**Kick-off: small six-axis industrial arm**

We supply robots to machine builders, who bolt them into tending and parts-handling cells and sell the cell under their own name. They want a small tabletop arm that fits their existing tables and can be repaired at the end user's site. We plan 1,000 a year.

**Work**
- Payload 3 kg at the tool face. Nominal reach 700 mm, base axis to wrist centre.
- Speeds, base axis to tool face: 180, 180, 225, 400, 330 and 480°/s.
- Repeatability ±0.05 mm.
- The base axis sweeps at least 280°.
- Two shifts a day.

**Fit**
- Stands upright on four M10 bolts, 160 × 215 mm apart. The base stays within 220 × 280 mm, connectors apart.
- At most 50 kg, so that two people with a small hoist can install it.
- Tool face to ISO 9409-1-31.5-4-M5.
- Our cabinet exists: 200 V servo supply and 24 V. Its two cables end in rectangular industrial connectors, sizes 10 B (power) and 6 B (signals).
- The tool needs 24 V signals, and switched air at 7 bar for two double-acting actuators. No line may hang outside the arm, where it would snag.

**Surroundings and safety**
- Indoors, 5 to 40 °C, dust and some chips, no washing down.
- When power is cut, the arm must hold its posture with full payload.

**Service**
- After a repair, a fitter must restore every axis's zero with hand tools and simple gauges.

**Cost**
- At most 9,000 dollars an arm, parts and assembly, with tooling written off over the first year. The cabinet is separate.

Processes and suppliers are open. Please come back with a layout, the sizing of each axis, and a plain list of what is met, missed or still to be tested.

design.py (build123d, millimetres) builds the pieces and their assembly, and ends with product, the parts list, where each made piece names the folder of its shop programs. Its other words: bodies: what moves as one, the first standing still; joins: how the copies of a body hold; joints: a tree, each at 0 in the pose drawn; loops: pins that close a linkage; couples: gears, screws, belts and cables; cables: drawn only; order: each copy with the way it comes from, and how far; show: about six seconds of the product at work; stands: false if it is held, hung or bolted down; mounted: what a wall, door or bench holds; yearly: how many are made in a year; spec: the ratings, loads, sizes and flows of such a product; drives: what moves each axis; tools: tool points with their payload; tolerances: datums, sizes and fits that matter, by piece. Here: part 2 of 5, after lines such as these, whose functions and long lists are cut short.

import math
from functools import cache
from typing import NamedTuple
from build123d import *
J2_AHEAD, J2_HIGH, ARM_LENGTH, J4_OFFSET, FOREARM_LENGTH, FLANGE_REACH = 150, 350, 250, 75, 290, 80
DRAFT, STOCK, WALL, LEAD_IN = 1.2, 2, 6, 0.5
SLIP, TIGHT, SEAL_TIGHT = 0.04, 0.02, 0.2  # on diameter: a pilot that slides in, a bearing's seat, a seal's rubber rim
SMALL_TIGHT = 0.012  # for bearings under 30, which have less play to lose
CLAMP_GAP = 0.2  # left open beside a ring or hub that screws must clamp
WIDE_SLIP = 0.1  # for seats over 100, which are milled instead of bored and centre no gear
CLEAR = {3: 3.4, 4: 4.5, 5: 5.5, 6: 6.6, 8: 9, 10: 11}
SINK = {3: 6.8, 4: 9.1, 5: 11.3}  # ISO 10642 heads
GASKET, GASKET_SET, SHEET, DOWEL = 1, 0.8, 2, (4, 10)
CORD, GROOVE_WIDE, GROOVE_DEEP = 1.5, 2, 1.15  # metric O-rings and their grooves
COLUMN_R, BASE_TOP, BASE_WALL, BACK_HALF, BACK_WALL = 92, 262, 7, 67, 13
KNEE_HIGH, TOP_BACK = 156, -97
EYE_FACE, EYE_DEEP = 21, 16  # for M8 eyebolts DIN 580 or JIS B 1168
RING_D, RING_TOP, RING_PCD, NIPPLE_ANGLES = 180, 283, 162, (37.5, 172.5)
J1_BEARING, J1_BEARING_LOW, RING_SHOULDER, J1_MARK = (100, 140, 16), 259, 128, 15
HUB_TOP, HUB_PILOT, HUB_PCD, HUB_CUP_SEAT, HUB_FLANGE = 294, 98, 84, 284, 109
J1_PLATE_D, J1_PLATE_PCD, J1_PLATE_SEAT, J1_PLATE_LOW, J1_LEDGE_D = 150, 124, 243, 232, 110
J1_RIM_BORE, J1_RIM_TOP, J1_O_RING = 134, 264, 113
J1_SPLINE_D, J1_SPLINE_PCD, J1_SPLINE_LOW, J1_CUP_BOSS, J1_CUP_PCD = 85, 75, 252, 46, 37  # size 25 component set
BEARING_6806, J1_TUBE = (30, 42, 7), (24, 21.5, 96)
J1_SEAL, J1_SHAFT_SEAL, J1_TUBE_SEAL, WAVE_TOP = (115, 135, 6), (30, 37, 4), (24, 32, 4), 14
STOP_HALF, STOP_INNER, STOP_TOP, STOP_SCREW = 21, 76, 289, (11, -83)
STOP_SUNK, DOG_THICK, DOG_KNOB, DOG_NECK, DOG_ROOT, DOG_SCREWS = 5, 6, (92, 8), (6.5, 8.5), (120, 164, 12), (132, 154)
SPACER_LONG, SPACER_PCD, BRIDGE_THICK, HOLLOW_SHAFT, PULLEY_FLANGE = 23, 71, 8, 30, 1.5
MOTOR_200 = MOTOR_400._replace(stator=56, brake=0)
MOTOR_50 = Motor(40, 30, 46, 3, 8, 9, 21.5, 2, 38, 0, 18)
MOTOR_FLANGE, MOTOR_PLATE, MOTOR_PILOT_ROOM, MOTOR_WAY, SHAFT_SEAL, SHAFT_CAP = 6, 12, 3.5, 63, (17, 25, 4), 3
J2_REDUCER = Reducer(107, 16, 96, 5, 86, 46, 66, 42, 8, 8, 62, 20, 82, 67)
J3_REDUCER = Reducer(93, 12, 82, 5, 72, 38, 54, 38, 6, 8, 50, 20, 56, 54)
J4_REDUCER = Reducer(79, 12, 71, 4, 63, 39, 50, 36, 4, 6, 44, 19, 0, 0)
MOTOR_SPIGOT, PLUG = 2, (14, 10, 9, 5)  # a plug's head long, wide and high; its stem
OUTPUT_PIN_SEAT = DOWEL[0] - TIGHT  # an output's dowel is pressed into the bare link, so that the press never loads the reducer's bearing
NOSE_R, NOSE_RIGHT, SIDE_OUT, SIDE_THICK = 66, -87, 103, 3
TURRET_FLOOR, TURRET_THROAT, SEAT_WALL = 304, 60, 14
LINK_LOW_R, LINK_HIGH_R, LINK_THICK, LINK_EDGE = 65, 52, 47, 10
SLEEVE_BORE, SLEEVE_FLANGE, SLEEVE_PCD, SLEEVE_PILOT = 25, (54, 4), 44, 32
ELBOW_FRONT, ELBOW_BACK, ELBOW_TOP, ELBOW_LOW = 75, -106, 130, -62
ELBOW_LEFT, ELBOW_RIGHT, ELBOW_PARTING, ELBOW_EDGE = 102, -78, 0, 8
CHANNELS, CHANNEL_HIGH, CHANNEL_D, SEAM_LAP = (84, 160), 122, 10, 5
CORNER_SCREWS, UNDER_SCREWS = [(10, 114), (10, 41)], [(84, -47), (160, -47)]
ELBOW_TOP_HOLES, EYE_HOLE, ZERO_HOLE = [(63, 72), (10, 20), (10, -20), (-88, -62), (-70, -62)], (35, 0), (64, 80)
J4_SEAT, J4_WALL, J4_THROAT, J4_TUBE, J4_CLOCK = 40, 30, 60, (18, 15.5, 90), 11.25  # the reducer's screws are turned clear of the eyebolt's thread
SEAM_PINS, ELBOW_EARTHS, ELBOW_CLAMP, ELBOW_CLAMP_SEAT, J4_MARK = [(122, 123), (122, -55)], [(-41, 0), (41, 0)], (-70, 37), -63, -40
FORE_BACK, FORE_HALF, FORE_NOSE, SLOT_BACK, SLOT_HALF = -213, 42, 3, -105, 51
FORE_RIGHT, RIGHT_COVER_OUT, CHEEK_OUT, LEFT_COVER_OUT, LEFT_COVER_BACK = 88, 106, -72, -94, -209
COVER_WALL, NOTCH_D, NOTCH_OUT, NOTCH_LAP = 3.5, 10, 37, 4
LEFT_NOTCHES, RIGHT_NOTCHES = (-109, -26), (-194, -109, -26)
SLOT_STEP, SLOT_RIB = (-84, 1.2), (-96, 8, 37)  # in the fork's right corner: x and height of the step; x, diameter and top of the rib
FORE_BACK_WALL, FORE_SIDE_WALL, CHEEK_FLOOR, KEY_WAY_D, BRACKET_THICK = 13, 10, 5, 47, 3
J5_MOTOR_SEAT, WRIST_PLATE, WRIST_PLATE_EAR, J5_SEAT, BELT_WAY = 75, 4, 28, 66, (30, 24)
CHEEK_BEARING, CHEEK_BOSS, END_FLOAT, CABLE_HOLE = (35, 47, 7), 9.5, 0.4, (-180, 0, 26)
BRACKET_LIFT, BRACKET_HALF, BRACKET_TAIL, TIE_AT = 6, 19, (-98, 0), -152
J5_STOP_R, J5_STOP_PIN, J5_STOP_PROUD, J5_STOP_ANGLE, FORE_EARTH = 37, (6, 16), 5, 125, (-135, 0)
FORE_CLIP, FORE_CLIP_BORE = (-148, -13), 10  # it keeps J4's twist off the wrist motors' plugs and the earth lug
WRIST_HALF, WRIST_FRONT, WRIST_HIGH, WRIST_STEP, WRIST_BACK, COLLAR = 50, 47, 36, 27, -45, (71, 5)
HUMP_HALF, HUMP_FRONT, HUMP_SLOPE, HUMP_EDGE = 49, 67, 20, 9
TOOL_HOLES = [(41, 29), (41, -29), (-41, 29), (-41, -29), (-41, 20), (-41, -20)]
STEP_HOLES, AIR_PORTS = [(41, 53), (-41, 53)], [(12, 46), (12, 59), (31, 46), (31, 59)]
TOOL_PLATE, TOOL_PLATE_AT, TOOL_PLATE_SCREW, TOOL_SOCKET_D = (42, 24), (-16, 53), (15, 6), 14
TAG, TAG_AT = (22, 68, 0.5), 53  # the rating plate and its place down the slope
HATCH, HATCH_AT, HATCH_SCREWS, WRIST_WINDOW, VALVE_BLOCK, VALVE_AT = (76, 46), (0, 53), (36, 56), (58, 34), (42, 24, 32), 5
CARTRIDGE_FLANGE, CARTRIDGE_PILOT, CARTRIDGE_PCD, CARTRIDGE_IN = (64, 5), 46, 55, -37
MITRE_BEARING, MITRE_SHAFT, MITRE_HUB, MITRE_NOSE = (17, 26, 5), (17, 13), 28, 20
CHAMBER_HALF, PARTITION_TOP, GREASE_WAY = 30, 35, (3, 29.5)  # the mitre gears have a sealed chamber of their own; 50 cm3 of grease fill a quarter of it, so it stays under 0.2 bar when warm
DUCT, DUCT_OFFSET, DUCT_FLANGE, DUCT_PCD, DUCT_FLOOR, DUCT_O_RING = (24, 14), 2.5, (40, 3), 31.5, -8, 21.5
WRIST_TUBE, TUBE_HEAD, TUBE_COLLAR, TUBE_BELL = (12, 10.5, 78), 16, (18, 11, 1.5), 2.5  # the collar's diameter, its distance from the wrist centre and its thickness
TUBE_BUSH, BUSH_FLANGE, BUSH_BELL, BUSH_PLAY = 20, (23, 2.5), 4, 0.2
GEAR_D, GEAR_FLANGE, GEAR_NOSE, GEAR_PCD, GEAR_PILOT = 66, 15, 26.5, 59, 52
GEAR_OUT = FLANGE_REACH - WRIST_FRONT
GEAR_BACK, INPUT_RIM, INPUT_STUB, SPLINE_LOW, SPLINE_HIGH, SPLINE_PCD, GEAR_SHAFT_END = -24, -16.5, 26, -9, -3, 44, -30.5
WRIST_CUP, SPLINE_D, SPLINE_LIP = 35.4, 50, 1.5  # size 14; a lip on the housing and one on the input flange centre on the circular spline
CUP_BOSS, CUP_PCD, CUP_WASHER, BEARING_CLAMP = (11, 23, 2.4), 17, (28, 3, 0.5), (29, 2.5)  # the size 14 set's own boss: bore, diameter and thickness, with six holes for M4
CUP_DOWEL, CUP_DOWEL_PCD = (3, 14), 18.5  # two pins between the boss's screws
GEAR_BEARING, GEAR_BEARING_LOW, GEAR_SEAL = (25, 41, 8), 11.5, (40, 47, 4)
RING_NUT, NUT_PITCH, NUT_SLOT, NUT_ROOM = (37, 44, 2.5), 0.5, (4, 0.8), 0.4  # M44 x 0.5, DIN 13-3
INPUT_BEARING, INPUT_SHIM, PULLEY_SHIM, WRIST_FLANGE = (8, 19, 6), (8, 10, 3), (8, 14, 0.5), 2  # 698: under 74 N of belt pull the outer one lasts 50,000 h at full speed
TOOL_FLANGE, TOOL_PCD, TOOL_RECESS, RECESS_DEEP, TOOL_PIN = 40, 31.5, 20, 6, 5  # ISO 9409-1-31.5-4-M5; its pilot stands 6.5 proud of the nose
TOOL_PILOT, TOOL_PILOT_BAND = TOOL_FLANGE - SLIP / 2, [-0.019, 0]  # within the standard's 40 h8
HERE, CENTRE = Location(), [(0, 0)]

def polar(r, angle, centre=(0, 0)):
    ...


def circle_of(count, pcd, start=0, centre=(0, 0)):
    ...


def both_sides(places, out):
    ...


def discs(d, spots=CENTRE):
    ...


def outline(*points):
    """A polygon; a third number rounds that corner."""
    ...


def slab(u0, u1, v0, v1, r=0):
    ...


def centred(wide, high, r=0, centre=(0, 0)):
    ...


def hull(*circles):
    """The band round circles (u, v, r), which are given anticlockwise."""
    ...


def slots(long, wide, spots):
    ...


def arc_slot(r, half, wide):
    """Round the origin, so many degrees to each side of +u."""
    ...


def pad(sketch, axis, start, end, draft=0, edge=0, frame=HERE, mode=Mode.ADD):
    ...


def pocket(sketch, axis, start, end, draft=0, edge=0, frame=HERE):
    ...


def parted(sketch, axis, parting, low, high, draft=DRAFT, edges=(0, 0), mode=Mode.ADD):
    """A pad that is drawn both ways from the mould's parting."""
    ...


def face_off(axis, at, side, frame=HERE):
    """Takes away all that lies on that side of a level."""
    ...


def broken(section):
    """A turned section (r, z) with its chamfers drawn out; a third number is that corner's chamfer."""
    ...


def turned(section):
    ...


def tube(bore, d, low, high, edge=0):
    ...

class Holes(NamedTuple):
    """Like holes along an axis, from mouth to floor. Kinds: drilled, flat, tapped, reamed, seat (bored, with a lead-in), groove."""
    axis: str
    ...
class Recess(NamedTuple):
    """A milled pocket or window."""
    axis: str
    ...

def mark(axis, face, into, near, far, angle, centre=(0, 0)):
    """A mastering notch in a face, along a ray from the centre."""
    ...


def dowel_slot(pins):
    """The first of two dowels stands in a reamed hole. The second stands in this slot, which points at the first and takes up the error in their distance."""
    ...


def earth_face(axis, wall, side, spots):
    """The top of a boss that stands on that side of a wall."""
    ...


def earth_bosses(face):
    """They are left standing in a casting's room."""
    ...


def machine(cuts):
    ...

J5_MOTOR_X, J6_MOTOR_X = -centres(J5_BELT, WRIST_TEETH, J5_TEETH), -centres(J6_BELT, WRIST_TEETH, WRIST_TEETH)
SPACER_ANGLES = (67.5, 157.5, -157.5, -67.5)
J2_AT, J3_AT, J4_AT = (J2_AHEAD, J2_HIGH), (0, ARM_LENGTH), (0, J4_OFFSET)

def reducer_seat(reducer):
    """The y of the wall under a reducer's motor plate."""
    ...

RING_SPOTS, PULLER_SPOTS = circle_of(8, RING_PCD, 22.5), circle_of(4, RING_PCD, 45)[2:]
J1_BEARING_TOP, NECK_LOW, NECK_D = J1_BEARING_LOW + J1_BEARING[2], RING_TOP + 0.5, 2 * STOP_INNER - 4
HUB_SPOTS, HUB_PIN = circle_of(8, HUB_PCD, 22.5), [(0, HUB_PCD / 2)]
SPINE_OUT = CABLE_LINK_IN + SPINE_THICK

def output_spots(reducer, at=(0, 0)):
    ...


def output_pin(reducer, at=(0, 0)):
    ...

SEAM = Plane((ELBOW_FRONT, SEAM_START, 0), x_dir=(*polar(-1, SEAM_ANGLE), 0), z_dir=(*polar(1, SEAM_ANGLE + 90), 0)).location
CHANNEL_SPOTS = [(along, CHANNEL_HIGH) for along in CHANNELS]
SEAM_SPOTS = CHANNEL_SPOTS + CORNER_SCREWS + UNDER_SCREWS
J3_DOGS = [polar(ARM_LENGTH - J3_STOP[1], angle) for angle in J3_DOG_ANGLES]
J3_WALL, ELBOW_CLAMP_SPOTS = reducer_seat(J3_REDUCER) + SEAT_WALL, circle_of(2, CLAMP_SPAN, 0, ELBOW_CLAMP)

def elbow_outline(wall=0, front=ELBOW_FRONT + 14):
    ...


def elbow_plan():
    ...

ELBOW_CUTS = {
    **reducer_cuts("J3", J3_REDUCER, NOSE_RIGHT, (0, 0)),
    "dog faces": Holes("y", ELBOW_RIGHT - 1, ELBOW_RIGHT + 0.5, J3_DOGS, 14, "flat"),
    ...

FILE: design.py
ELBOW_COVER_CUTS = {
    "sleeve pilot": Holes("y", SIDE_OUT, ELBOW_LEFT - 11, CENTRE, SLEEVE_PILOT, "seat", True),
    "sleeve threads": Holes("y", SIDE_OUT, ELBOW_LEFT - 11, circle_of(4, SLEEVE_PCD, 45), 3, "tapped", True),
    "seam screws": Holes("z", GASKET_SET, SEAM_LAP + 1, SEAM_SPOTS, CLEAR[4], through=True, frame=SEAM),
    "seam pin": Holes("z", GASKET_SET, GASKET_SET + DOWEL[1] / 2, SEAM_PINS[1:], DOWEL[0], "reamed", frame=SEAM),
    "seam pin slot": Recess("z", GASKET_SET, GASKET_SET + DOWEL[1] / 2, dowel_slot(SEAM_PINS[::-1]), frame=SEAM),
    "corner screw seats": Holes("z", 20, SEAM_LAP, CORNER_SCREWS, 9, "flat", frame=SEAM),
    "deep screw seats": Holes("z", 100, SEAM_LAP, UNDER_SCREWS + CHANNEL_SPOTS, CHANNEL_D, "flat", frame=SEAM),
    "channels": Recess("y", ELBOW_TOP, CHANNEL_HIGH + 1, Sketch() + [slots(110, CHANNEL_D - 0.2, [(0, 0)]).moved(Location((along, SEAM_LAP + 55), 90)) for along in CHANNELS], frame=SEAM),
}


@cache
def elbow_blank():
    with BuildPart() as part:
        parted(elbow_outline(), "y", ELBOW_PARTING, ELBOW_RIGHT, ELBOW_LEFT, edges=(ELBOW_EDGE - 3, ELBOW_EDGE))
        parted(slab(-200, ELBOW_FRONT + 2 * STOCK, -100, 200), "y", ELBOW_PARTING, -110, 110, mode=Mode.INTERSECT)
        pad(elbow_plan(), "z", ELBOW_LOW - 1, ELBOW_TOP + 1, mode=Mode.INTERSECT)
        pad(discs(2 * LINK_HIGH_R + 2), "y", ELBOW_RIGHT + 1, NOSE_RIGHT - STOCK, 3)
        pad(discs(SLEEVE_FLANGE[0] + 4), "y", ELBOW_LEFT - 1, SIDE_OUT + STOCK, 5)
    return part.part


@cache
def elbow_room():
    seat = reducer_seat(J3_REDUCER)
    with BuildPart() as part:
        parted(elbow_outline(WALL, ELBOW_FRONT - 1), "y", ELBOW_PARTING, ELBOW_RIGHT + WALL, ELBOW_LEFT - WALL + 1, edges=(5, 5))
        pocket(discs(J3_REDUCER.d + 12), "y", ELBOW_RIGHT, seat + SEAT_WALL, 3)
        pocket(discs(J4_REDUCER.d + 14, [J4_AT]) + slab(-12, 12, J4_OFFSET, ELBOW_TOP), "x", ELBOW_FRONT, J4_WALL - 1)
        pocket(discs(18, J3_DOGS), "y", ELBOW_RIGHT, ELBOW_RIGHT + 22)
        pocket(discs(EYE_FACE + 8, [EYE_HOLE]), "z", ELBOW_TOP, ELBOW_TOP - 9)
        pocket(discs(19, [EYE_HOLE]), "z", ELBOW_TOP, ELBOW_TOP - EYE_DEEP - 8)
        pocket(discs(14, ELBOW_TOP_HOLES), "z", ELBOW_TOP, ELBOW_TOP - 15)
        pocket(discs(SLEEVE_FLANGE[0]), "y", ELBOW_LEFT, ELBOW_LEFT - 10, 5)
        pocket(discs(CHANNEL_D + 8, CHANNEL_SPOTS), "z", -14, 110, frame=SEAM)
        for along, high in UNDER_SCREWS:
            pocket(hull((along, high, CHANNEL_D / 2 + 4), (along, ELBOW_LOW, CHANNEL_D / 2 + 5)), "z", -14, 110, frame=SEAM)
        pocket(slots(22, 18, CORNER_SCREWS), "z", -20, 20, frame=SEAM)
        pocket(discs(13, SEAM_PINS), "z", -11, 11, frame=SEAM)
        pocket(discs(16, ELBOW_CLAMP_SPOTS), "y", ELBOW_RIGHT, ELBOW_CLAMP_SEAT + STOCK, 4)
        earth_bosses(ELBOW_CUTS["earth faces"])
        pad(centred(MOTOR_WAY - 2 * STOCK, MOTOR_WAY - 2 * STOCK, 6), "y", seat - STOCK, seat + SEAT_WALL + 1)
        pad(discs(J3_REDUCER.d - 2 * STOCK), "y", NOSE_RIGHT - STOCK, seat - STOCK)
        pad(discs(J4_THROAT - 2 * STOCK, [J4_AT]), "x", J4_WALL - 2, J4_SEAT + STOCK)
        pad(discs(J4_REDUCER.d - 2 * STOCK, [J4_AT]), "x", J4_SEAT + STOCK, ELBOW_FRONT + 2 * STOCK)
    return part.part


@cache
def make_elbow_housing():
    with BuildPart() as part:
        add(elbow_blank())
        add(elbow_room(), mode=Mode.SUBTRACT)
        face_off("z", 0, 1, SEAM)
        face_off("x", ELBOW_FRONT, 1)
        face_off("y", NOSE_RIGHT, -1)
        machine(ELBOW_CUTS)
    return part.part


def make_elbow_cover():
    with BuildPart() as part:
        add(elbow_blank())
        add(elbow_room(), mode=Mode.SUBTRACT)
        face_off("z", GASKET_SET, -1, SEAM)
        face_off("y", SIDE_OUT, 1)
        machine(ELBOW_COVER_CUTS)
    return part.part


# ---- Forearm
LEFT_SPOTS = both_sides(LEFT_NOTCHES, NOTCH_OUT) + [(LEFT_COVER_BACK + FORE_HALF - NOTCH_OUT, 0)]
RIGHT_SPOTS = both_sides(RIGHT_NOTCHES, NOTCH_OUT)
CHEEK_SPOTS, CHEEK_PINS, CHEEK_PIN_FLOOR = both_sides((-193, -165, -114), 28), both_sides((-179,), 29), -5.5 - SLOT_HALF
BRACKET_SPOTS = both_sides((31,), 12)
J4_FACE = J4_SEAT + J4_REDUCER.length - FOREARM_LENGTH
J4_HEAD_SEAT, CHEEK_SEAT = FORE_BACK + FORE_BACK_WALL - 2, -SLOT_HALF - CHEEK_FLOOR


def fore_outline(less=0, back=FORE_BACK, r=4):
    return hull((FORE_NOSE, 0, FORE_HALF - less), (back + less + r, FORE_HALF - less - r, r), (back + less + r, less + r - FORE_HALF, r))


def wrist_plate_outline(x=0, more=0):
    """A motor's square with an ear above and below."""
    body, ear, tip, r = MOTOR_50.frame / 2 + 1 + more, 9 + more, WRIST_PLATE_EAR + 5 + more, 3.5
    quarter = [(body, body), (ear, body), (ear, tip)]
    return outline(*[(x + i * u, j * v, r) for i, j in ((1, 1), (-1, 1), (-1, -1), (1, -1)) for u, v in quarter[::i * j]])


FOREARM_CUTS = {
    "J4 pilot": Holes("x", FORE_BACK, J4_FACE, CENTRE, J4_REDUCER.output + SLIP, "seat"),
    "cable tube seat": Holes("x", J4_FACE, FORE_BACK + FORE_BACK_WALL + 1, CENTRE, J4_TUBE[0], "reamed", True),
    "J4 screws": Holes("x", J4_FACE, FORE_BACK + FORE_BACK_WALL + 1, output_spots(J4_REDUCER), CLEAR[4], through=True),
    "J4 pin": Holes("x", J4_FACE, J4_FACE + 5.5, output_pin(J4_REDUCER), OUTPUT_PIN_SEAT, "reamed"),
    "key way": Holes("x", SLOT_BACK, J4_HEAD_SEAT, CENTRE, KEY_WAY_D, "flat", over=1),
    "J5 gear seat": Holes("y", SLOT_HALF + 1, J5_SEAT, CENTRE, GEAR_D + 1, "seat"),
    "J5 gear pilot": Holes("y", J5_SEAT, FORE_RIGHT + 1, CENTRE, GEAR_PILOT, "seat", True),
    "J5 gear threads": Holes("y", J5_SEAT, J5_SEAT + 12, circle_of(8, GEAR_PCD, 22.5), 3, "tapped"),
    "cheek threads": Holes("y", -SLOT_HALF, 13 - SLOT_HALF, CHEEK_SPOTS, 5, "tapped"),
    "cheek pins": Holes("y", -SLOT_HALF, 5.5 - SLOT_HALF, CHEEK_PINS, 4, "reamed"),
    "J6 motor threads": Holes("y", -SLOT_HALF, FORE_SIDE_WALL + 1 - SLOT_HALF, both_sides((J6_MOTOR_X,), WRIST_PLATE_EAR), 4, "tapped", True),
    "J5 motor seat": Recess("y", J5_MOTOR_SEAT + STOCK + 1, J5_MOTOR_SEAT, wrist_plate_outline(J5_MOTOR_X, 1.5)),
    "J5 motor threads": Holes("y", J5_MOTOR_SEAT, J5_MOTOR_SEAT - FORE_SIDE_WALL - 1, both_sides((J5_MOTOR_X,), WRIST_PLATE_EAR), 4, "tapped", True),
    "cover threads": Holes("y", FORE_RIGHT, FORE_RIGHT - 8, RIGHT_SPOTS, 4, "tapped"),
    "belt way": Recess("y", FORE_RIGHT, J5_SEAT - INPUT_RIM, hull((0, 0, BELT_WAY[0]), (-BELT_WAY[0], 0, BELT_WAY[0] - 2))),
    "earth thread": Holes("y", J5_MOTOR_SEAT + STOCK, J5_MOTOR_SEAT - FORE_SIDE_WALL - 1, [FORE_EARTH], 4, "tapped", True, over=1),
    "earth face": earth_face("y", J5_MOTOR_SEAT - FORE_SIDE_WALL, -1, [FORE_EARTH]),
    "clip thread": Holes("y", J5_MOTOR_SEAT + STOCK, J5_MOTOR_SEAT - FORE_SIDE_WALL - 1, [FORE_CLIP], 4, "tapped", True, over=1),
    "J4 mark": mark("x", FORE_BACK, 1, FORE_HALF - 10, FORE_HALF + 4, -90, (J4_MARK, 0)),
}

CHEEK_CUTS = {
    "bearing seat": Holes("y", -SLOT_HALF, -SLOT_HALF - 1 - CHEEK_BEARING[2], CENTRE, CHEEK_BEARING[1] - TIGHT, "seat"),
    "belt way": Recess("y", -SLOT_HALF - CHEEK_BOSS - STOCK, -SLOT_HALF - CHEEK_BOSS, hull((0, 0, BELT_WAY[1]), (-2 * BELT_WAY[1], 0, BELT_WAY[1]))),
    "bearing shoulder": Holes("y", -SLOT_HALF - 1 - CHEEK_BEARING[2], -SLOT_HALF - CHEEK_BOSS - STOCK - 0.5, CENTRE, CHEEK_BEARING[1] - 4, "seat", True),
    "motor window": Recess("y", -SLOT_HALF, CHEEK_SEAT - 2, wrist_plate_outline(J6_MOTOR_X, 1.5), True),
    "cable hole": Holes("y", -SLOT_HALF, CHEEK_SEAT - 2, [CABLE_HOLE[:2]], CABLE_HOLE[2], "seat", True),
    "screws": Holes("y", -SLOT_HALF, CHEEK_SEAT - 2, CHEEK_SPOTS, CLEAR[5], through=True),
    "pin": Holes("y", -SLOT_HALF, CHEEK_PIN_FLOOR, CHEEK_PINS[:1], DOWEL[0], "reamed"),
    "pin slot": Recess("y", -SLOT_HALF, CHEEK_PIN_FLOOR, dowel_slot(CHEEK_PINS)),
    "screw faces": Holes("y", CHEEK_SEAT - 1.5, CHEEK_SEAT, CHEEK_SPOTS, 10, "flat", over=1),
    "cover threads": Holes("y", CHEEK_OUT, CHEEK_OUT + 10, LEFT_SPOTS, 4, "tapped"),
    "bracket threads": Holes("y", CHEEK_OUT, CHEEK_OUT + 7, BRACKET_SPOTS + [BRACKET_TAIL], 3, "tapped"),
    "stop groove": Recess("y", -SLOT_HALF, -WRIST_HALF - J5_STOP_PROUD - 0.5, arc_slot(J5_STOP_R, J5_STOP_ANGLE - 0.5, J5_STOP_PIN[0] + 0.6)),  # its ends stop the wrist's pin
    "J5 mark": mark("y", -SLOT_HALF, -1, -WRIST_BACK - 5, 20 - WRIST_BACK, 180),
}


@cache
def forearm_blank():
    back, left, right = FORE_BACK - STOCK - 1, -SLOT_HALF - STOCK - 1, FORE_RIGHT + STOCK + 1
    with BuildPart() as part:
        parted(outline((back, left), (SLOT_BACK, left), (SLOT_BACK, SLOT_HALF + 1, 8), (60, SLOT_HALF + 1), (60, right), (back, right)), "z", 0, -50, 50)
        parted(slab(SLOT_BACK - 4, SLOT_STEP[0], SLOT_HALF + 1 - SLOT_STEP[1], SLOT_HALF + 6), "z", 0, -50, 50)
        parted(discs(SLOT_RIB[1], [(SLOT_RIB[0], SLOT_HALF + 2.5)]), "z", 0, -SLOT_RIB[2], SLOT_RIB[2], edges=(2.5, 2.5))
        pad(fore_outline(back=back - 10), "y", left - 1, right + 1, mode=Mode.INTERSECT)
    return part.part


@cache
def forearm_room():
    inside, way = FORE_HALF - WALL, MOTOR_50.frame + 4
    with BuildPart() as side:  # the belt's room under the right cover
        pad(fore_outline(WALL), "y", J5_MOTOR_SEAT + STOCK, FORE_RIGHT + STOCK + 1)
        pad(fore_outline(WALL, SLOT_BACK - 4), "y", J5_MOTOR_SEAT + STOCK, SLOT_HALF + 1 + WALL + 1, edge=3)
        pocket(discs(GEAR_D + 12) + discs(12, RIGHT_SPOTS), "y", SLOT_HALF, FORE_RIGHT + STOCK + 1)
    with BuildPart() as part:
        pad(slab(FORE_BACK + FORE_BACK_WALL, SLOT_BACK - 8, -inside, inside, 2), "y", FORE_SIDE_WALL - SLOT_HALF, J5_MOTOR_SEAT - FORE_SIDE_WALL)
        pocket(discs(11, CHEEK_SPOTS), "y", -SLOT_HALF, 17 - SLOT_HALF)
        earth_bosses(FOREARM_CUTS["earth face"])
        pad(centred(way, way, 3, (J6_MOTOR_X, 0)) + discs(CABLE_HOLE[2], [CABLE_HOLE[:2]]), "y", -SLOT_HALF - STOCK - 1, 1 + FORE_SIDE_WALL - SLOT_HALF)
        pad(centred(way, way, 3, (J5_MOTOR_X, 0)), "y", J5_MOTOR_SEAT - FORE_SIDE_WALL - 1, J5_MOTOR_SEAT + STOCK + 1)
        add(side.part)
        pad(discs(GEAR_PILOT - 2 * STOCK), "y", SLOT_HALF, FORE_RIGHT + STOCK + 1)
        pad(discs(GEAR_D + 1 - 2 * STOCK), "y", SLOT_HALF, J5_SEAT - STOCK)
    return part.part


def make_forearm():
    with BuildPart() as part:
        add(forearm_blank())
        add(forearm_room(), mode=Mode.SUBTRACT)
        face_off("x", FORE_BACK, -1)
        face_off("y", -SLOT_HALF, -1)
        face_off("y", FORE_RIGHT, 1)
        machine(FOREARM_CUTS)
    return part.part


@cache
def cheek_blank():
    inner, outer = STOCK - SLOT_HALF, CHEEK_OUT - STOCK
    with BuildPart() as part:
        pad(fore_outline(-0.3, FORE_BACK + 2), "y", inner, outer, DRAFT)
        pocket(fore_outline(WALL - 1, FORE_BACK + 2), "y", outer, CHEEK_SEAT - 1.5, 2, 2)
        for spot in LEFT_SPOTS + [BRACKET_TAIL]:
            pad(discs(9.6, [spot]), "y", CHEEK_SEAT, outer, DRAFT)
        for x, z in BRACKET_SPOTS:
            pad(slots(15, 9, [(x + 3, z)]), "y", CHEEK_SEAT, outer, DRAFT)
        pad(discs(10, CHEEK_PINS), "y", CHEEK_SEAT, -SLOT_HALF - 10, 10)
        pad(discs(2 * J5_STOP_R + 9, [(FORE_NOSE / 2, 0)]), "y", CHEEK_SEAT, -SLOT_HALF - CHEEK_BOSS, 10)
        pad(hull((0, 0, BELT_WAY[1] - 1), (-14, 0, BELT_WAY[1] - 1)), "y", 1 - SLOT_HALF - CHEEK_BOSS, -SLOT_HALF - CHEEK_BOSS - STOCK, 10)
        pocket(discs(CHEEK_BEARING[1] - 4 - 2 * STOCK), "y", -SLOT_HALF - CHEEK_BOSS - STOCK, inner, 3)
    return part.part


def make_cheek():
    with BuildPart() as part:
        add(cheek_blank())
        face_off("y", -SLOT_HALF, 1)
        face_off("y", CHEEK_OUT, -1)
        machine(CHEEK_CUTS)
    return part.part


class Cover(NamedTuple):
    rim: float
    out: float
    back: float
    edge: float
    spots: list

    @property
    def side(self):
        return math.copysign(1, self.out)

    def notch(self, spot, more=0):
        """From a screw out through the nearest wall."""
        return Pos(*spot) * Rot(0, 0, 180 if spot[1] == 0 else math.copysign(90, spot[1])) * slots(NOTCH_D + 10 + 2 * more, NOTCH_D + 2 * more, [(5, 0)])

    @property
    def cuts(self):
        seat = self.rim + self.side * NOTCH_LAP
        return {"notches": Recess("y", self.out, seat, Sketch() + [self.notch(spot) for spot in self.spots]),
                "screws": Holes("y", seat, self.rim - self.side, self.spots, CLEAR[4], through=True)}


LEFT_COVER, RIGHT_COVER = Cover(CHEEK_OUT, LEFT_COVER_OUT, LEFT_COVER_BACK, 8, LEFT_SPOTS), Cover(FORE_RIGHT, RIGHT_COVER_OUT, FORE_BACK, 7, RIGHT_SPOTS)


def cover_blank(cover):
    with BuildPart() as part:
        pad(fore_outline(0, cover.back, cover.edge + 2), "y", cover.rim - cover.side * STOCK, cover.out, 2, cover.edge)
        for spot in cover.spots:
            pocket(cover.notch(spot, -1), "y", cover.out, cover.rim + cover.side * (NOTCH_LAP + 1.5), 2)
    return part.part


def cover_room(cover):
    rim = cover.rim - cover.side * STOCK
    with BuildPart() as part:
        pad(fore_outline(COVER_WALL + 0.5, cover.back, cover.edge - 1), "y", rim, cover.out - cover.side * COVER_WALL, 2, cover.edge - COVER_WALL)
        for spot in cover.spots:
            pocket(cover.notch(spot, COVER_WALL + 0.5), "y", cover.out, rim, 2)
    return part.part


def make_cover(cover):
    with BuildPart() as part:
        add(cover_blank(cover))
        add(cover_room(cover), mode=Mode.SUBTRACT)
        face_off("y", cover.rim, -cover.side)
        machine(cover.cuts)
    return part.part


def make_left_cover():
    return make_cover(LEFT_COVER)


def make_right_cover():
    return make_cover(RIGHT_COVER)


# ---- Wrist
HUMP = Pos(WRIST_STEP, 0, HUMP_FRONT) * Rot(0, HUMP_SLOPE, 0)
J5_FACE, J5_WALL = J5_SEAT - GEAR_OUT, 5
CARTRIDGE_SEAT = CARTRIDGE_FLANGE[1] - WRIST_HALF
COLLAR_FRONT, WRIST_LOW, DUCT_SEAT = WRIST_FRONT + COLLAR[1], -WRIST_HIGH - 1, 0.5 - WRIST_HIGH
DUCT_SPOTS, GREASE_SPOT = circle_of(2, DUCT_PCD, 90), [(WRIST_FRONT - 8, 0)]
TOOL_PLATE_SPOTS = [(TOOL_PLATE_AT[0] - side * TOOL_PLATE_SCREW[0], TOOL_PLATE_AT[1] + side * TOOL_PLATE_SCREW[1]) for side in (1, -1)]
WRIST_HATCH_SPOTS, J5_GEAR_ROOM = [(side * (HATCH[0] / 2 - 4), z) for z in HATCH_SCREWS for side in (1, -1)], J5_SEAT - GEAR_FLANGE - 5


def hump_outline(wall=0, front=WRIST_STEP + 14):
    top = lambda x: HUMP_FRONT + (WRIST_STEP - x) * math.tan(math.radians(HUMP_SLOPE)) - wall / math.cos(math.radians(HUMP_SLOPE))
    back = WRIST_BACK + (wall + 4 if wall else -STOCK - 1)
    low, r = (PARTITION_TOP, 6) if wall else (0, HUMP_EDGE + 2)
    return outline((front, low, r), (front, top(front), r), (back, top(back), r), (back, low, r))


WRIST_CUTS = {
    "J5 gear room": Holes("y", WRIST_HALF, J5_GEAR_ROOM, CENTRE, GEAR_D + 2, "seat"),
    "J5 nose room": Holes("y", J5_GEAR_ROOM, J5_FACE + 3, CENTRE, GEAR_PILOT + 2, "seat"),
    "J5 pilot": Holes("y", J5_FACE + 3, J5_FACE, CENTRE, TOOL_FLANGE, "seat"),
    "J5 screws": Holes("y", J5_FACE, J5_FACE - J5_WALL - 2, circle_of(4, TOOL_PCD, 45), CLEAR[5], through=True),
    "J5 pin": Holes("y", J5_FACE, J5_FACE - 3.2, [(TOOL_PCD / 2, 0)], TOOL_PIN, "reamed"),
    "cartridge seat": Holes("y", -WRIST_HALF, CARTRIDGE_SEAT, CENTRE, CARTRIDGE_FLANGE[0] + 1, "seat"),
    "cartridge pilot": Holes("y", CARTRIDGE_SEAT, CARTRIDGE_IN + 1, CENTRE, CARTRIDGE_PILOT, "seat", True),
    "cartridge threads": Holes("y", CARTRIDGE_SEAT, CARTRIDGE_IN + 1, circle_of(4, CARTRIDGE_PCD, 45), 3, "tapped", True),
    "J5 screw faces": Holes("y", J5_FACE - J5_WALL - 1, J5_FACE - J5_WALL, circle_of(4, TOOL_PCD, 45), 10, "flat", over=1),
    "J5 stop pin": Holes("y", -WRIST_HALF, J5_STOP_PIN[1] - J5_STOP_PROUD - WRIST_HALF, [(J5_STOP_R, 0)], J5_STOP_PIN[0], "reamed"),
    "J5 mark": mark("y", -WRIST_HALF, 1, -WRIST_BACK - 9, 4 - WRIST_BACK, 180),
    "duct seat": Holes("z", WRIST_LOW, DUCT_SEAT, CENTRE, DUCT_FLANGE[0] + 1, "flat", over=1),
    "duct bore": Holes("z", DUCT_SEAT, 1 - CHAMBER_HALF, CENTRE, DUCT[0], "seat", True),
    "partition bore": Holes("z", CHAMBER_HALF, PARTITION_TOP + 1, CENTRE, DUCT[0], "flat", True),
    "duct threads": Holes("z", DUCT_SEAT, 1 - CHAMBER_HALF, DUCT_SPOTS, 3, "tapped", True),
    "collar bore": Holes("x", COLLAR_FRONT, WRIST_FRONT, CENTRE, GEAR_D + 0.6, "seat"),
    "J6 gear pilot": Holes("x", WRIST_FRONT, WRIST_STEP - 2, CENTRE, GEAR_PILOT, "seat", True),
    "J6 gear threads": Holes("x", WRIST_FRONT, WRIST_FRONT - 12, circle_of(8, GEAR_PCD, 22.5), 3, "tapped"),
    "tool threads": Holes("x", WRIST_FRONT, WRIST_FRONT - 8, TOOL_HOLES, 4, "tapped"),
    "step threads": Holes("x", WRIST_STEP, WRIST_STEP - 5, STEP_HOLES, 4, "tapped"),
    "air ports": Holes("x", WRIST_STEP, WRIST_STEP - 10, AIR_PORTS, 5, "tapped", True),
    "socket way": Holes("x", WRIST_STEP, WRIST_STEP - 10, [TOOL_PLATE_AT], TOOL_SOCKET_D + 2, through=True),
    "socket plate threads": Holes("x", WRIST_STEP, WRIST_STEP - 10, TOOL_PLATE_SPOTS, 3, "tapped", True),
    # Grease goes in on top and out underneath; both threads meet drillings into the gear chamber, whose mouths the J6 gear closes
    "grease thread": Holes("z", WRIST_HIGH, WRIST_HIGH - 6, GREASE_SPOT, 4, "tapped"),
    "grease outlet": Holes("z", WRIST_LOW, WRIST_LOW + 7, GREASE_SPOT, 4, "tapped"),
    "grease ways": Holes("x", WRIST_FRONT, WRIST_STEP - 7, both_sides((0,), GREASE_WAY[1]), GREASE_WAY[0]),
    "hatch window": Recess("x", WRIST_BACK, WRIST_BACK + 11, centred(*WRIST_WINDOW, 5, HATCH_AT), True),
    "hatch threads": Holes("x", WRIST_BACK, WRIST_BACK + 7, WRIST_HATCH_SPOTS, 3, "tapped"),
    "rating plate seat": Recess("z", 0.5, -1.2, centred(TAG[0] + 1, TAG[1] + 1, 2.5, (-TAG_AT, 0)), frame=HUMP),
}


@cache
def wrist_blank():
    side, front, back = WRIST_HALF + STOCK, WRIST_FRONT + STOCK + 1, WRIST_BACK - STOCK - 1
    with BuildPart() as collar:
        pad(discs(COLLAR[0] + 2 * STOCK), "x", WRIST_FRONT + 1, COLLAR_FRONT + STOCK + 1)
        parted(slab(0, COLLAR_FRONT + STOCK + 0.9, -60, 60), "y", 0, -60, 60, mode=Mode.INTERSECT)
    with BuildPart() as part:
        parted(hump_outline(), "y", 0, -HUMP_HALF, HUMP_HALF, edges=(HUMP_EDGE, HUMP_EDGE))
        parted(slab(-80, WRIST_STEP + STOCK + 1, -60, 120), "y", 0, -60, 60, mode=Mode.INTERSECT)
        parted(outline((front, WRIST_LOW), (front, WRIST_HIGH + STOCK + 1), (back, WRIST_HIGH + STOCK + 1), (back, WRIST_LOW, 30)), "y", 0, -side, side)
        add(collar.part)
        pocket(discs(GEAR_PILOT + 2 - 2 * STOCK), "y", side, J5_FACE + 3 + STOCK, 3)
    return part.part


@cache
def wrist_room():  # the valves' room over a partition, and the gear chamber under it
    front, back = WRIST_STEP - 1, WRIST_BACK + 9
    with BuildPart() as part:
        parted(hump_outline(5, WRIST_STEP - 8), "y", 0, 5 - HUMP_HALF, HUMP_HALF - 5, edges=(4, 4))
        pocket(discs(GEAR_D + 12), "y", J5_FACE - J5_WALL - 1, WRIST_HALF)
        pocket(discs(CARTRIDGE_FLANGE[0] + 12), "y", CARTRIDGE_IN, -WRIST_HALF)
        pocket(discs(11, STEP_HOLES), "x", WRIST_STEP, WRIST_STEP - 11)
        pad(centred(*[size - 2 * STOCK for size in WRIST_WINDOW], 4, HATCH_AT), "x", back + 3, WRIST_BACK - STOCK - 1)
        pad(outline((front, -CHAMBER_HALF, 4), (front, CHAMBER_HALF, 3), (back, CHAMBER_HALF, 3), (back, -CHAMBER_HALF, 22)), "y", CARTRIDGE_IN, J5_FACE - J5_WALL - 1)
        pad(discs(DUCT[0] - 2 * STOCK), "z", CHAMBER_HALF - 1, PARTITION_TOP + 2)
        pad(discs(DUCT[0] + 2), "z", CHAMBER_HALF, CHAMBER_HALF + 1 + STOCK, 45)  # leads the duct's O-ring in
        pad(discs(CARTRIDGE_PILOT - 2 * STOCK), "y", -WRIST_HALF - STOCK, CARTRIDGE_IN + 1)
        pad(discs(GEAR_PILOT - 2 * STOCK), "x", WRIST_STEP - 2, WRIST_FRONT + STOCK)
        pad(discs(GEAR_D - 2 * STOCK), "x", WRIST_FRONT + STOCK, COLLAR_FRONT + STOCK + 1)
    return part.part


def make_wrist_housing():
    with BuildPart() as part:
        add(wrist_blank())
        add(wrist_room(), mode=Mode.SUBTRACT)
        for side in (1, -1):
            face_off("y", side * WRIST_HALF, side)
        face_off("x", COLLAR_FRONT, 1)
        face_off("x", WRIST_BACK, -1)
        pocket(centred(120, 120) - discs(COLLAR[0]), "x", WRIST_FRONT, COLLAR_FRONT + 1)
        pocket(slab(-60, 60, WRIST_HIGH, 120), "x", WRIST_STEP, WRIST_FRONT + 1)
        machine(WRIST_CUTS)
    return part.part


# ======== Turned pieces: a section (r, z), and what is drilled afterwards

def make_turned(section, cuts=None):
    with BuildPart() as part:
        revolve(Plane.XZ * outline(*broken(section)), Axis.Z)
        machine(cuts or {})
    return part.part


def make_bell_mouthed(section, end, r):
    """Its bore is rounded off into the lower (0) or upper (-1) face."""
    with BuildPart() as part:
        add(make_turned(section))
        fillet(part.faces().sort_by(Axis.Z)[end].inner_wires()[0].edges(), r)
    return part.part


def counterbored(name, axis, mouth, seat, floor, spots, screw, head):
    return {f"{name} seats": Holes(axis, mouth, seat, spots, head, "flat"), f"{name}s": Holes(axis, seat, floor, spots, CLEAR[screw], through=True)}


def groove(d, low, high):
    return d, low, high


C = LEAD_IN
STOP_SPOTS = [(side * STOP_SCREW[0], STOP_SCREW[1]) for side in (1, -1)]
RING_LOW, STOP_SEAT = BASE_TOP + CLAMP_GAP, RING_TOP - STOP_SUNK  # it bears on the bearing's outer ring; liquid gasket fills the gap
RING_SEAT_R, J1_BEARING_SEAT_R = (J1_BEARING[1] + WIDE_SLIP) / 2, (J1_BEARING[1] + SLIP / 2) / 2  # the drive plate's seat, H7, centres the bearing
RING_SECTION = [(J1_PLATE_D / 2 + 0.25, RING_LOW, C), (RING_D / 2, RING_LOW, C), (RING_D / 2, RING_TOP, 1), (J1_SEAL[1] / 2, RING_TOP, C), (J1_SEAL[1] / 2, RING_TOP - J1_SEAL[2]),
                (RING_SHOULDER / 2, RING_TOP - J1_SEAL[2]), (RING_SHOULDER / 2, J1_BEARING_TOP), (RING_SEAT_R, J1_BEARING_TOP), (RING_SEAT_R, J1_RIM_TOP + 0.5, C), (J1_PLATE_D / 2 + 0.25, J1_RIM_TOP + 0.5)]
RING_LINE = groove(RING_D - 1, 275.5, 276.5)
RING_CUTS = {**counterbored("ring screw", "z", RING_TOP, RING_TOP - 6, BASE_TOP, RING_SPOTS, 5, 9.5),
             "stop slot": Recess("z", RING_TOP, STOP_SEAT, slab(-STOP_HALF - SLIP, STOP_HALF + SLIP, TOP_BACK, 4 - STOP_INNER, 4.5)),  # its walls take the blow on the block
             "stop threads": Holes("z", STOP_SEAT, STOP_SEAT - 11, STOP_SPOTS, 5, "tapped"),
             "puller threads": Holes("z", RING_TOP, RING_TOP - 12, PULLER_SPOTS, 6, "tapped"),
             "J1 mark": mark("z", RING_TOP, -1, J1_SEAL[1] / 2 + 2, RING_D / 2 + 4, 90 + J1_MARK),
             **{f"{what} {k}": Holes("x", RING_D / 2, floor, [(0, BASE_TOP + 7)], d, kind, kind == "drilled", frame=Rot(0, 0, angle)) for k, angle in enumerate(NIPPLE_ANGLES, 1)
                for what, floor, d, kind in (("nipple thread", RING_D / 2 - 8, 5, "tapped"), ("grease way", J1_BEARING[1] / 2 - 1, 4, "drilled"))}}


def make_j1_ring():
    with BuildPart() as part:
        add(make_turned(RING_SECTION, RING_CUTS))
        add(turned(tube(RING_LINE[0], RING_D + 1, *RING_LINE[1:])), mode=Mode.SUBTRACT)
    return part.part


HUB_LOW, HUB_ROOM = J1_BEARING_LOW - 4, J1_SPLINE_D / 2 + 1.5
HUB_SECTION = [(HUB_ROOM, HUB_LOW, C), (HUB_FLANGE / 2, HUB_LOW, C), (HUB_FLANGE / 2, J1_BEARING_LOW), (J1_BEARING[0] / 2, J1_BEARING_LOW), (J1_BEARING[0] / 2, J1_BEARING_TOP - 1, C),
               ((HUB_PILOT - SLIP) / 2, J1_BEARING_TOP - 1), ((HUB_PILOT - SLIP) / 2, HUB_TOP, C), (J1_TUBE[0] / 2, HUB_TOP, C), (J1_TUBE[0] / 2, HUB_CUP_SEAT),
               (J1_CUP_BOSS / 2, HUB_CUP_SEAT), (J1_CUP_BOSS / 2, HUB_CUP_SEAT - 2, C), (34, HUB_CUP_SEAT - 2), (34, 268), (HUB_ROOM, 268)]
J1_CUP_PINS = circle_of(2, J1_CUP_PCD, 22.5)
HUB_CUTS = {"turret threads": Holes("z", HUB_TOP, HUB_TOP - 14, HUB_SPOTS, 6, "tapped"), "pin": Holes("z", HUB_TOP, HUB_TOP - 8, HUB_PIN, 6, "reamed"),
            "cup screws": Holes("z", HUB_TOP, HUB_CUP_SEAT, circle_of(8, J1_CUP_PCD), CLEAR[5], through=True), "cup pins": Holes("z", HUB_TOP, HUB_CUP_SEAT, J1_CUP_PINS, DOWEL[0], "reamed", True)}


def seal_ring_section(stock=0):
    """The J1 seal's hardened track."""
    bore, r, low, high = HUB_PILOT / 2 - stock, J1_SEAL[0] / 2 + stock, J1_BEARING_TOP - stock, NECK_LOW + stock
    return [(bore, low, C + 2 * stock), (r, low, 1.5 + 2 * stock), (r, high, 1 + 2 * stock), (bore, high, C + 2 * stock)]


def make_j1_seal_ring():
    return make_turned(seal_ring_section())


def make_j1_hub():
    return make_turned(HUB_SECTION, HUB_CUTS)


J1_STAGE = Pos(0, 0, J1_PLATE_LOW) * Rot(0, 0, -90)
J1_PLATE_TOP, J1_UPPER_BEARING = J1_SPLINE_LOW + 1.5, J1_SPLINE_LOW - 1 - BEARING_6806[2]
J1_PLATE_R, J1_SHAFT_SEAL_LOW, J1_LOWER_SHOULDER = (J1_PLATE_D - WIDE_SLIP) / 2, J1_UPPER_BEARING - J1_SHAFT_SEAL[2], J1_PLATE_LOW + BEARING_6806[2]
STAGE_SPOTS = [polar(SPACER_PCD / 2, angle) for angle in SPACER_ANGLES]
J1_SEAT_R, GEAR_SEAT_R = ((bearing[1] - TIGHT) / 2 for bearing in (BEARING_6806, GEAR_BEARING))
INPUT_SEAT_R, MITRE_SEAT_R = ((bearing[1] - SMALL_TIGHT) / 2 for bearing in (INPUT_BEARING, MITRE_BEARING))
# The seats of the crossed roller bearing, the circular spline and the wave generator's upper bearing are turned in one chucking, so the gear runs true
DRIVE_PLATE_SECTION = [(J1_SEAT_R, J1_PLATE_LOW, C), (J1_LEDGE_D / 2 - 2, J1_PLATE_LOW, C), (J1_LEDGE_D / 2 - 2, J1_PLATE_SEAT), (J1_PLATE_R, J1_PLATE_SEAT, C), (J1_PLATE_R, J1_RIM_TOP, C),
                       (J1_BEARING_SEAT_R, J1_RIM_TOP, C), (J1_BEARING_SEAT_R, J1_BEARING_LOW), (J1_RIM_BORE / 2, J1_BEARING_LOW), (J1_RIM_BORE / 2, J1_PLATE_TOP),
                       (J1_SPLINE_D / 2, J1_PLATE_TOP, C), (J1_SPLINE_D / 2, J1_SPLINE_LOW), (J1_SEAT_R, J1_SPLINE_LOW, C), (J1_SEAT_R, J1_UPPER_BEARING),
                       (J1_SHAFT_SEAL[1] / 2, J1_UPPER_BEARING, 0.3), (J1_SHAFT_SEAL[1] / 2, J1_SHAFT_SEAL_LOW), (J1_SHAFT_SEAL[1] / 2 - 1, J1_SHAFT_SEAL_LOW),
                       (J1_SHAFT_SEAL[1] / 2 - 1, J1_LOWER_SHOULDER), (J1_SEAT_R, J1_LOWER_SHOULDER)]
DRIVE_PLATE_CUTS = {**counterbored("screw", "z", J1_PLATE_TOP, J1_PLATE_SEAT + 6, J1_PLATE_SEAT, circle_of(6, J1_PLATE_PCD), 5, 9.5),
                    "spline threads": Holes("z", J1_SPLINE_LOW, J1_SPLINE_LOW - 8, circle_of(12, J1_SPLINE_PCD), 4, "tapped"),
                    "O-ring groove": Holes("z", J1_PLATE_SEAT, J1_PLATE_SEAT + GROOVE_DEEP, CENTRE, J1_O_RING + CORD, "groove"),
                    "spacer threads": Holes("z", 0, 10.5, STAGE_SPOTS, 4, "tapped", frame=J1_STAGE)}


def make_j1_drive_plate():
    return make_turned(DRIVE_PLATE_SECTION, DRIVE_PLATE_CUTS)


def motor_spots(motor, centre=(0, 0)):
    return circle_of(4, motor.pcd, 45, centre)


def motor_plate(reducer):
    """Between a motor, whose flange lies on z = 0, and its reducer, in whose circular spline its spigot centres. The shaft's seal, the O-ring and blind threads keep the grease in.."""
    r, seal, spigot, room, top = (reducer.d - WIDE_SLIP) / 2, SHAFT_SEAL[1] / 2, (reducer.pilot - SLIP / 2) / 2, reducer.cup / 2 + 0.5, MOTOR_PLATE + MOTOR_SPIGOT
    section = [(MOTOR_200.pilot / 2, 0, C), (r, 0, C), (r, MOTOR_PLATE, C), (spigot, MOTOR_PLATE), (spigot, top, 0.3), (room, top), (room, MOTOR_PLATE - 3), (seal - 1.5, MOTOR_PLATE - 3),
               (seal - 1.5, MOTOR_PILOT_ROOM + SHAFT_SEAL[2]), (seal, MOTOR_PILOT_ROOM + SHAFT_SEAL[2]), (seal, MOTOR_PILOT_ROOM, C), (MOTOR_200.pilot / 2, MOTOR_PILOT_ROOM)]
    return section, {"O-ring groove": Holes("z", MOTOR_PLATE, MOTOR_PLATE - GROOVE_DEEP, CENTRE, reducer.o_ring + CORD, "groove"),
                     "reducer screws": Holes("z", MOTOR_PLATE, 0, circle_of(8, reducer.pcd, 22.5), CLEAR[reducer.screw], through=True),
                     "motor threads": Holes("z", 0, 7.5, motor_spots(MOTOR_200), MOTOR_200.screw, "tapped")}


def make_j2_motor_plate():
    return make_turned(*motor_plate(J2_REDUCER))


def make_j3_motor_plate():
    return make_turned(*motor_plate(J3_REDUCER))


SHAFT_CAP_SECTION = [(CLEAR[4] / 2, 0), (9.5, 0, 0.3), (9.5, SHAFT_CAP, 0.3), (SINK[4] / 2, SHAFT_CAP), (CLEAR[4] / 2, SHAFT_CAP - (SINK[4] - CLEAR[4]) / 2)]


def make_shaft_cap():
    return make_turned(SHAFT_CAP_SECTION)


def cable_tube(d, bore, long):
    """Keeps the cables off a spinning shaft."""
    r, edge = (d - SLIP) / 2, round(0.15 * (d - bore), 1)
    return [(bore / 2, -long, edge), (r, -long, edge), (r, 0), (d / 2 + 1.5, 0), (d / 2 + 1.5, 1.5), (bore / 2, 1.5, 0.8)]


J1_TUBE_SECTION, J4_TUBE_SECTION = cable_tube(*J1_TUBE), cable_tube(*J4_TUBE)  # a seal runs on each, so their skin is hard
# The wrist's tube is glued tight into the duct and swings with it, so the grease chamber has no open joint and no line slides at the corner; its bell mouth runs out into the duct's wall.
# Its far end turns inside a standing bush, whose narrower bell mouth keeps the lines off the tube's rim. z runs from the wrist centre to its left
TUBE_MOUTH, TUBE_R, HEAD_R, TUBE_NECK = DUCT[1] / 2 - DUCT_OFFSET, (WRIST_TUBE[0] - SLIP) / 2, (TUBE_HEAD - SLIP) / 2, TUBE_COLLAR[1] + TUBE_COLLAR[2]

WRIST_TUBE_SECTION = [(WRIST_TUBE[1] / 2, TUBE_MOUTH), (HEAD_R, TUBE_MOUTH), (HEAD_R, TUBE_COLLAR[1]), (TUBE_COLLAR[0] / 2, TUBE_COLLAR[1]), (TUBE_COLLAR[0] / 2, TUBE_NECK), (TUBE_R, TUBE_NECK),
                      (TUBE_R, WRIST_TUBE[2], 0.3), (WRIST_TUBE[1] / 2, WRIST_TUBE[2], 0.2)]
BUSH_LOW, BUSH_STEP, BUSH_THROAT = WRIST_TUBE[2] - BUSH_FLANGE[1], WRIST_TUBE[2] + 0.5, WRIST_TUBE[1] - 0.3
TUBE_BUSH_SECTION = [((WRIST_TUBE[0] + BUSH_PLAY) / 2, BUSH_LOW, 0.3), (BUSH_FLANGE[0] / 2, BUSH_LOW, 0.3), (BUSH_FLANGE[0] / 2, WRIST_TUBE[2]), (TUBE_BUSH / 2 + SLIP, WRIST_TUBE[2]),
                     (TUBE_BUSH / 2 + SLIP, BUSH_STEP + BUSH_BELL + 0.5, C), (BUSH_THROAT / 2, BUSH_STEP + BUSH_BELL + 0.5), (BUSH_THROAT / 2, BUSH_STEP), ((WRIST_TUBE[0] + BUSH_PLAY) / 2, BUSH_STEP)]


def make_j1_cable_tube():
    return make_turned(J1_TUBE_SECTION)


def make_j4_cable_tube():
    return make_turned(J4_TUBE_SECTION)


def make_wrist_cable_tube():
    return make_bell_mouthed(WRIST_TUBE_SECTION, 0, TUBE_BELL)


def make_tube_bush():
    return make_bell_mouthed(TUBE_BUSH_SECTION, -1, BUSH_BELL)


# The duct leads the tool's cable and the hose from the wrist tube through the gear chamber up to the valves; its bore lies off centre, to leave a wall for the tube's head
DUCT_R, DUCT_LOW = (DUCT[0] - WIDE_SLIP) / 2, DUCT_SEAT - DUCT_FLANGE[1]
DUCT_SECTION = [(0, DUCT_LOW), (DUCT_FLANGE[0] / 2, DUCT_LOW, C), (DUCT_FLANGE[0] / 2, DUCT_SEAT), (DUCT_R, DUCT_SEAT), (DUCT_R, PARTITION_TOP, C), (0, PARTITION_TOP)]
DUCT_SEALS = [(DUCT_SEAT - CHAMBER_HALF) / 2, (CHAMBER_HALF + PARTITION_TOP) / 2]
DUCT_GROOVES = [groove(DUCT[0] - 2 * GROOVE_DEEP, z - GROOVE_WIDE / 2, z + GROOVE_WIDE / 2) for z in DUCT_SEALS]
DUCT_CUTS = {"screws": Holes("z", DUCT_LOW, DUCT_SEAT, DUCT_SPOTS, CLEAR[3], through=True, sink=SINK[3]),
             "cable way": Holes("z", PARTITION_TOP, DUCT_FLOOR, [(0, DUCT_OFFSET)], DUCT[1], "flat", sink=DUCT[1] + 2),
             "collar face": Holes("y", -DUCT_R, -TUBE_COLLAR[1], CENTRE, TUBE_COLLAR[0] + 2, "flat"),
             "tube seat": Holes("y", -TUBE_COLLAR[1], DUCT_OFFSET, CENTRE, TUBE_HEAD, "flat")}


def make_wrist_duct():
    with BuildPart() as part:
        add(make_turned(DUCT_SECTION, DUCT_CUTS))
        for floor, low, high in DUCT_GROOVES:
            add(turned(tube(floor, DUCT[0] + 1, low, high)), mode=Mode.SUBTRACT)
    return part.part


SLEEVE_SHOULDER = SPINE_OUT - BEARING_6806[2] - SIDE_OUT
SLEEVE_END = SLEEVE_SHOULDER + BEARING_6806[2] + 3.5
SLEEVE_SECTION = [(SLEEVE_BORE / 2, -SIDE_THICK, 1), ((SLEEVE_PILOT - SLIP) / 2, -SIDE_THICK, C), ((SLEEVE_PILOT - SLIP) / 2, 0), (SLEEVE_FLANGE[0] / 2, 0, C), (SLEEVE_FLANGE[0] / 2, SLEEVE_FLANGE[1], C),
                  (17, SLEEVE_FLANGE[1]), (17, SLEEVE_SHOULDER), (BEARING_6806[0] / 2, SLEEVE_SHOULDER), (BEARING_6806[0] / 2, SLEEVE_END, C), (SLEEVE_BORE / 2, SLEEVE_END, 1)]
SLEEVE_GROOVE = groove(28.6, SLEEVE_SHOULDER + BEARING_6806[2], SLEEVE_SHOULDER + BEARING_6806[2] + 1.6)  # DIN 471 30
SLEEVE_CUTS = {"screws": Holes("z", SLEEVE_FLANGE[1], 0, circle_of(4, SLEEVE_PCD, 45), CLEAR[3], through=True, sink=SINK[3])}


def make_pivot_sleeve():
    with BuildPart() as part:
        add(make_turned(SLEEVE_SECTION, SLEEVE_CUTS))
        add(turned(tube(SLEEVE_GROOVE[0], BEARING_6806[0] + 1, *SLEEVE_GROOVE[1:])), mode=Mode.SUBTRACT)
    return part.part


# ---- The wrist gear's housing, flange and input side
GEAR_BEARING_TOP = GEAR_BEARING_LOW + GEAR_BEARING[2]
FLANGE_LOW, SEAL_LOW = GEAR_BEARING_TOP + RING_NUT[2] + NUT_ROOM, GEAR_NOSE - GEAR_SEAL[2]
GEAR_HOUSING_SECTION = [(18.5, SPLINE_HIGH, C), (SPLINE_D / 2, SPLINE_HIGH), (SPLINE_D / 2, SPLINE_HIGH - SPLINE_LIP, 0.3), ((GEAR_PILOT - SLIP) / 2, SPLINE_HIGH - SPLINE_LIP, 0.3),
                        ((GEAR_PILOT - SLIP) / 2, 0), (GEAR_D / 2, 0, C), (GEAR_D / 2, GEAR_FLANGE, C), (GEAR_PILOT / 2, GEAR_FLANGE),
                        (GEAR_PILOT / 2, GEAR_NOSE, C), (GEAR_SEAL[1] / 2, GEAR_NOSE, C), (GEAR_SEAL[1] / 2, SEAL_LOW), (RING_NUT[1] / 2, SEAL_LOW), (RING_NUT[1] / 2, GEAR_BEARING_TOP),
                        (GEAR_SEAT_R, GEAR_BEARING_TOP), (GEAR_SEAT_R, GEAR_BEARING_LOW), (18.5, GEAR_BEARING_LOW)]
GEAR_HOUSING_GROOVE = groove(RING_NUT[1] + 0.3, GEAR_BEARING_TOP - 1.9, GEAR_BEARING_TOP + 0.4)  # the thread's relief
# The ring nut clamps the bearing's outer ring against the housing's shoulder, at 15 N m and with threadlocker; a tube key takes its four slots
RING_NUT_SECTION = [(RING_NUT[0] / 2, 0, 0.3), (RING_NUT[1] / 2, 0, 0.3), (RING_NUT[1] / 2, RING_NUT[2]), (RING_NUT[0] / 2, RING_NUT[2], 0.3)]
RING_NUT_CUTS = {"slots": Recess("z", RING_NUT[2], RING_NUT[2] - NUT_SLOT[1], Sketch() + [place * slots(10, NUT_SLOT[0], CENTRE) for place in PolarLocations(sum(RING_NUT[:2]) / 4, 4)])}
GEAR_HOUSING_CUTS = {"screws": Holes("z", GEAR_FLANGE, 0, circle_of(8, GEAR_PCD, 22.5), CLEAR[3], through=True),
                     "spline threads": Holes("z", SPLINE_HIGH, SPLINE_HIGH + 8, circle_of(6, SPLINE_PCD), 3, "tapped"),
                     "mastering hole": Holes("z", GEAR_FLANGE, 0, [polar(GEAR_PCD / 2, 180)], 3, "reamed", True)}  # at zero, a gauge on the tool flange's pin drops into it
# Six screws inside the cup draw washer, boss and clamp toward the tool flange, at 3 N m; the clamp centres the boss and squeezes the bearing's inner ring against the flange's shoulder
CUP_SEAT, CLAMP_END = GEAR_BEARING_LOW - BEARING_CLAMP[1], GEAR_BEARING_LOW + BEARING_CLAMP[1]
CUP_FLOOR, FLANGE_END, CUP_SPOTS, SPIGOT_R = CUP_SEAT - CUP_BOSS[2], CLAMP_END + CLAMP_GAP, circle_of(6, CUP_PCD), (CUP_BOSS[0] - SLIP / 2) / 2
CUP_DOWEL_SPOTS, CUP_DOWEL_LOW = circle_of(2, CUP_DOWEL_PCD, 90), CUP_FLOOR + CLAMP_GAP  # the pins are pressed into the tool flange, and key clamp and boss to it
BEARING_CLAMP_SECTION = [(0, CUP_SEAT - 2), (SPIGOT_R, CUP_SEAT - 2, 0.3), (SPIGOT_R, CUP_SEAT), (BEARING_CLAMP[0] / 2, CUP_SEAT, 0.3), (BEARING_CLAMP[0] / 2, GEAR_BEARING_LOW),
                         ((GEAR_BEARING[0] - SLIP / 2) / 2, GEAR_BEARING_LOW), ((GEAR_BEARING[0] - SLIP / 2) / 2, CLAMP_END, 0.3), (0, CLAMP_END)]
BEARING_CLAMP_CUTS = {"screws": Holes("z", CUP_SEAT, CLAMP_END, CUP_SPOTS, CLEAR[4], through=True), "pins": Holes("z", CUP_SEAT, CLAMP_END, CUP_DOWEL_SPOTS, CUP_DOWEL[0] + SLIP / 2, "reamed", True)}
WASHER_BACK, WASHER_STEP = CUP_FLOOR - CUP_WASHER[1], CUP_FLOOR - CUP_WASHER[2]  # the washer takes the screws' heads; it is stepped to bear on the boss alone, clear of the diaphragm
CUP_WASHER_SECTION = [(0, WASHER_BACK), (CUP_WASHER[0] / 2, WASHER_BACK, 0.3), (CUP_WASHER[0] / 2, WASHER_STEP, 0.3), (CUP_BOSS[1] / 2, WASHER_STEP), (CUP_BOSS[1] / 2, CUP_FLOOR), (0, CUP_FLOOR)]
CUP_WASHER_CUTS = {"screws": Holes("z", WASHER_BACK, CUP_FLOOR, CUP_SPOTS, CLEAR[4], through=True)}
TOOL_FLANGE_SECTION = [(0, FLANGE_END), (GEAR_BEARING[0] / 2, FLANGE_END, C), (GEAR_BEARING[0] / 2, GEAR_BEARING_TOP), (BEARING_CLAMP[0] / 2, GEAR_BEARING_TOP), (BEARING_CLAMP[0] / 2, FLANGE_LOW),
                       (TOOL_PILOT / 2, FLANGE_LOW, C), (TOOL_PILOT / 2, GEAR_OUT, C), (TOOL_RECESS / 2, GEAR_OUT, C), (TOOL_RECESS / 2, GEAR_OUT - RECESS_DEEP), (0, GEAR_OUT - RECESS_DEEP)]
TOOL_FLANGE_CUTS = {"tool threads": Holes("z", GEAR_OUT, GEAR_OUT - 6.2, circle_of(4, TOOL_PCD, 45), 5, "tapped"), "tool pin": Holes("z", GEAR_OUT, GEAR_OUT - 5, [(TOOL_PCD / 2, 0)], TOOL_PIN, "reamed"),
                    "cup threads": Holes("z", FLANGE_END, FLANGE_END + 7, CUP_SPOTS, 4, "tapped"), "cup pins": Holes("z", FLANGE_END, CUP_DOWEL_LOW + CUP_DOWEL[1], CUP_DOWEL_SPOTS, CUP_DOWEL[0], "reamed")}
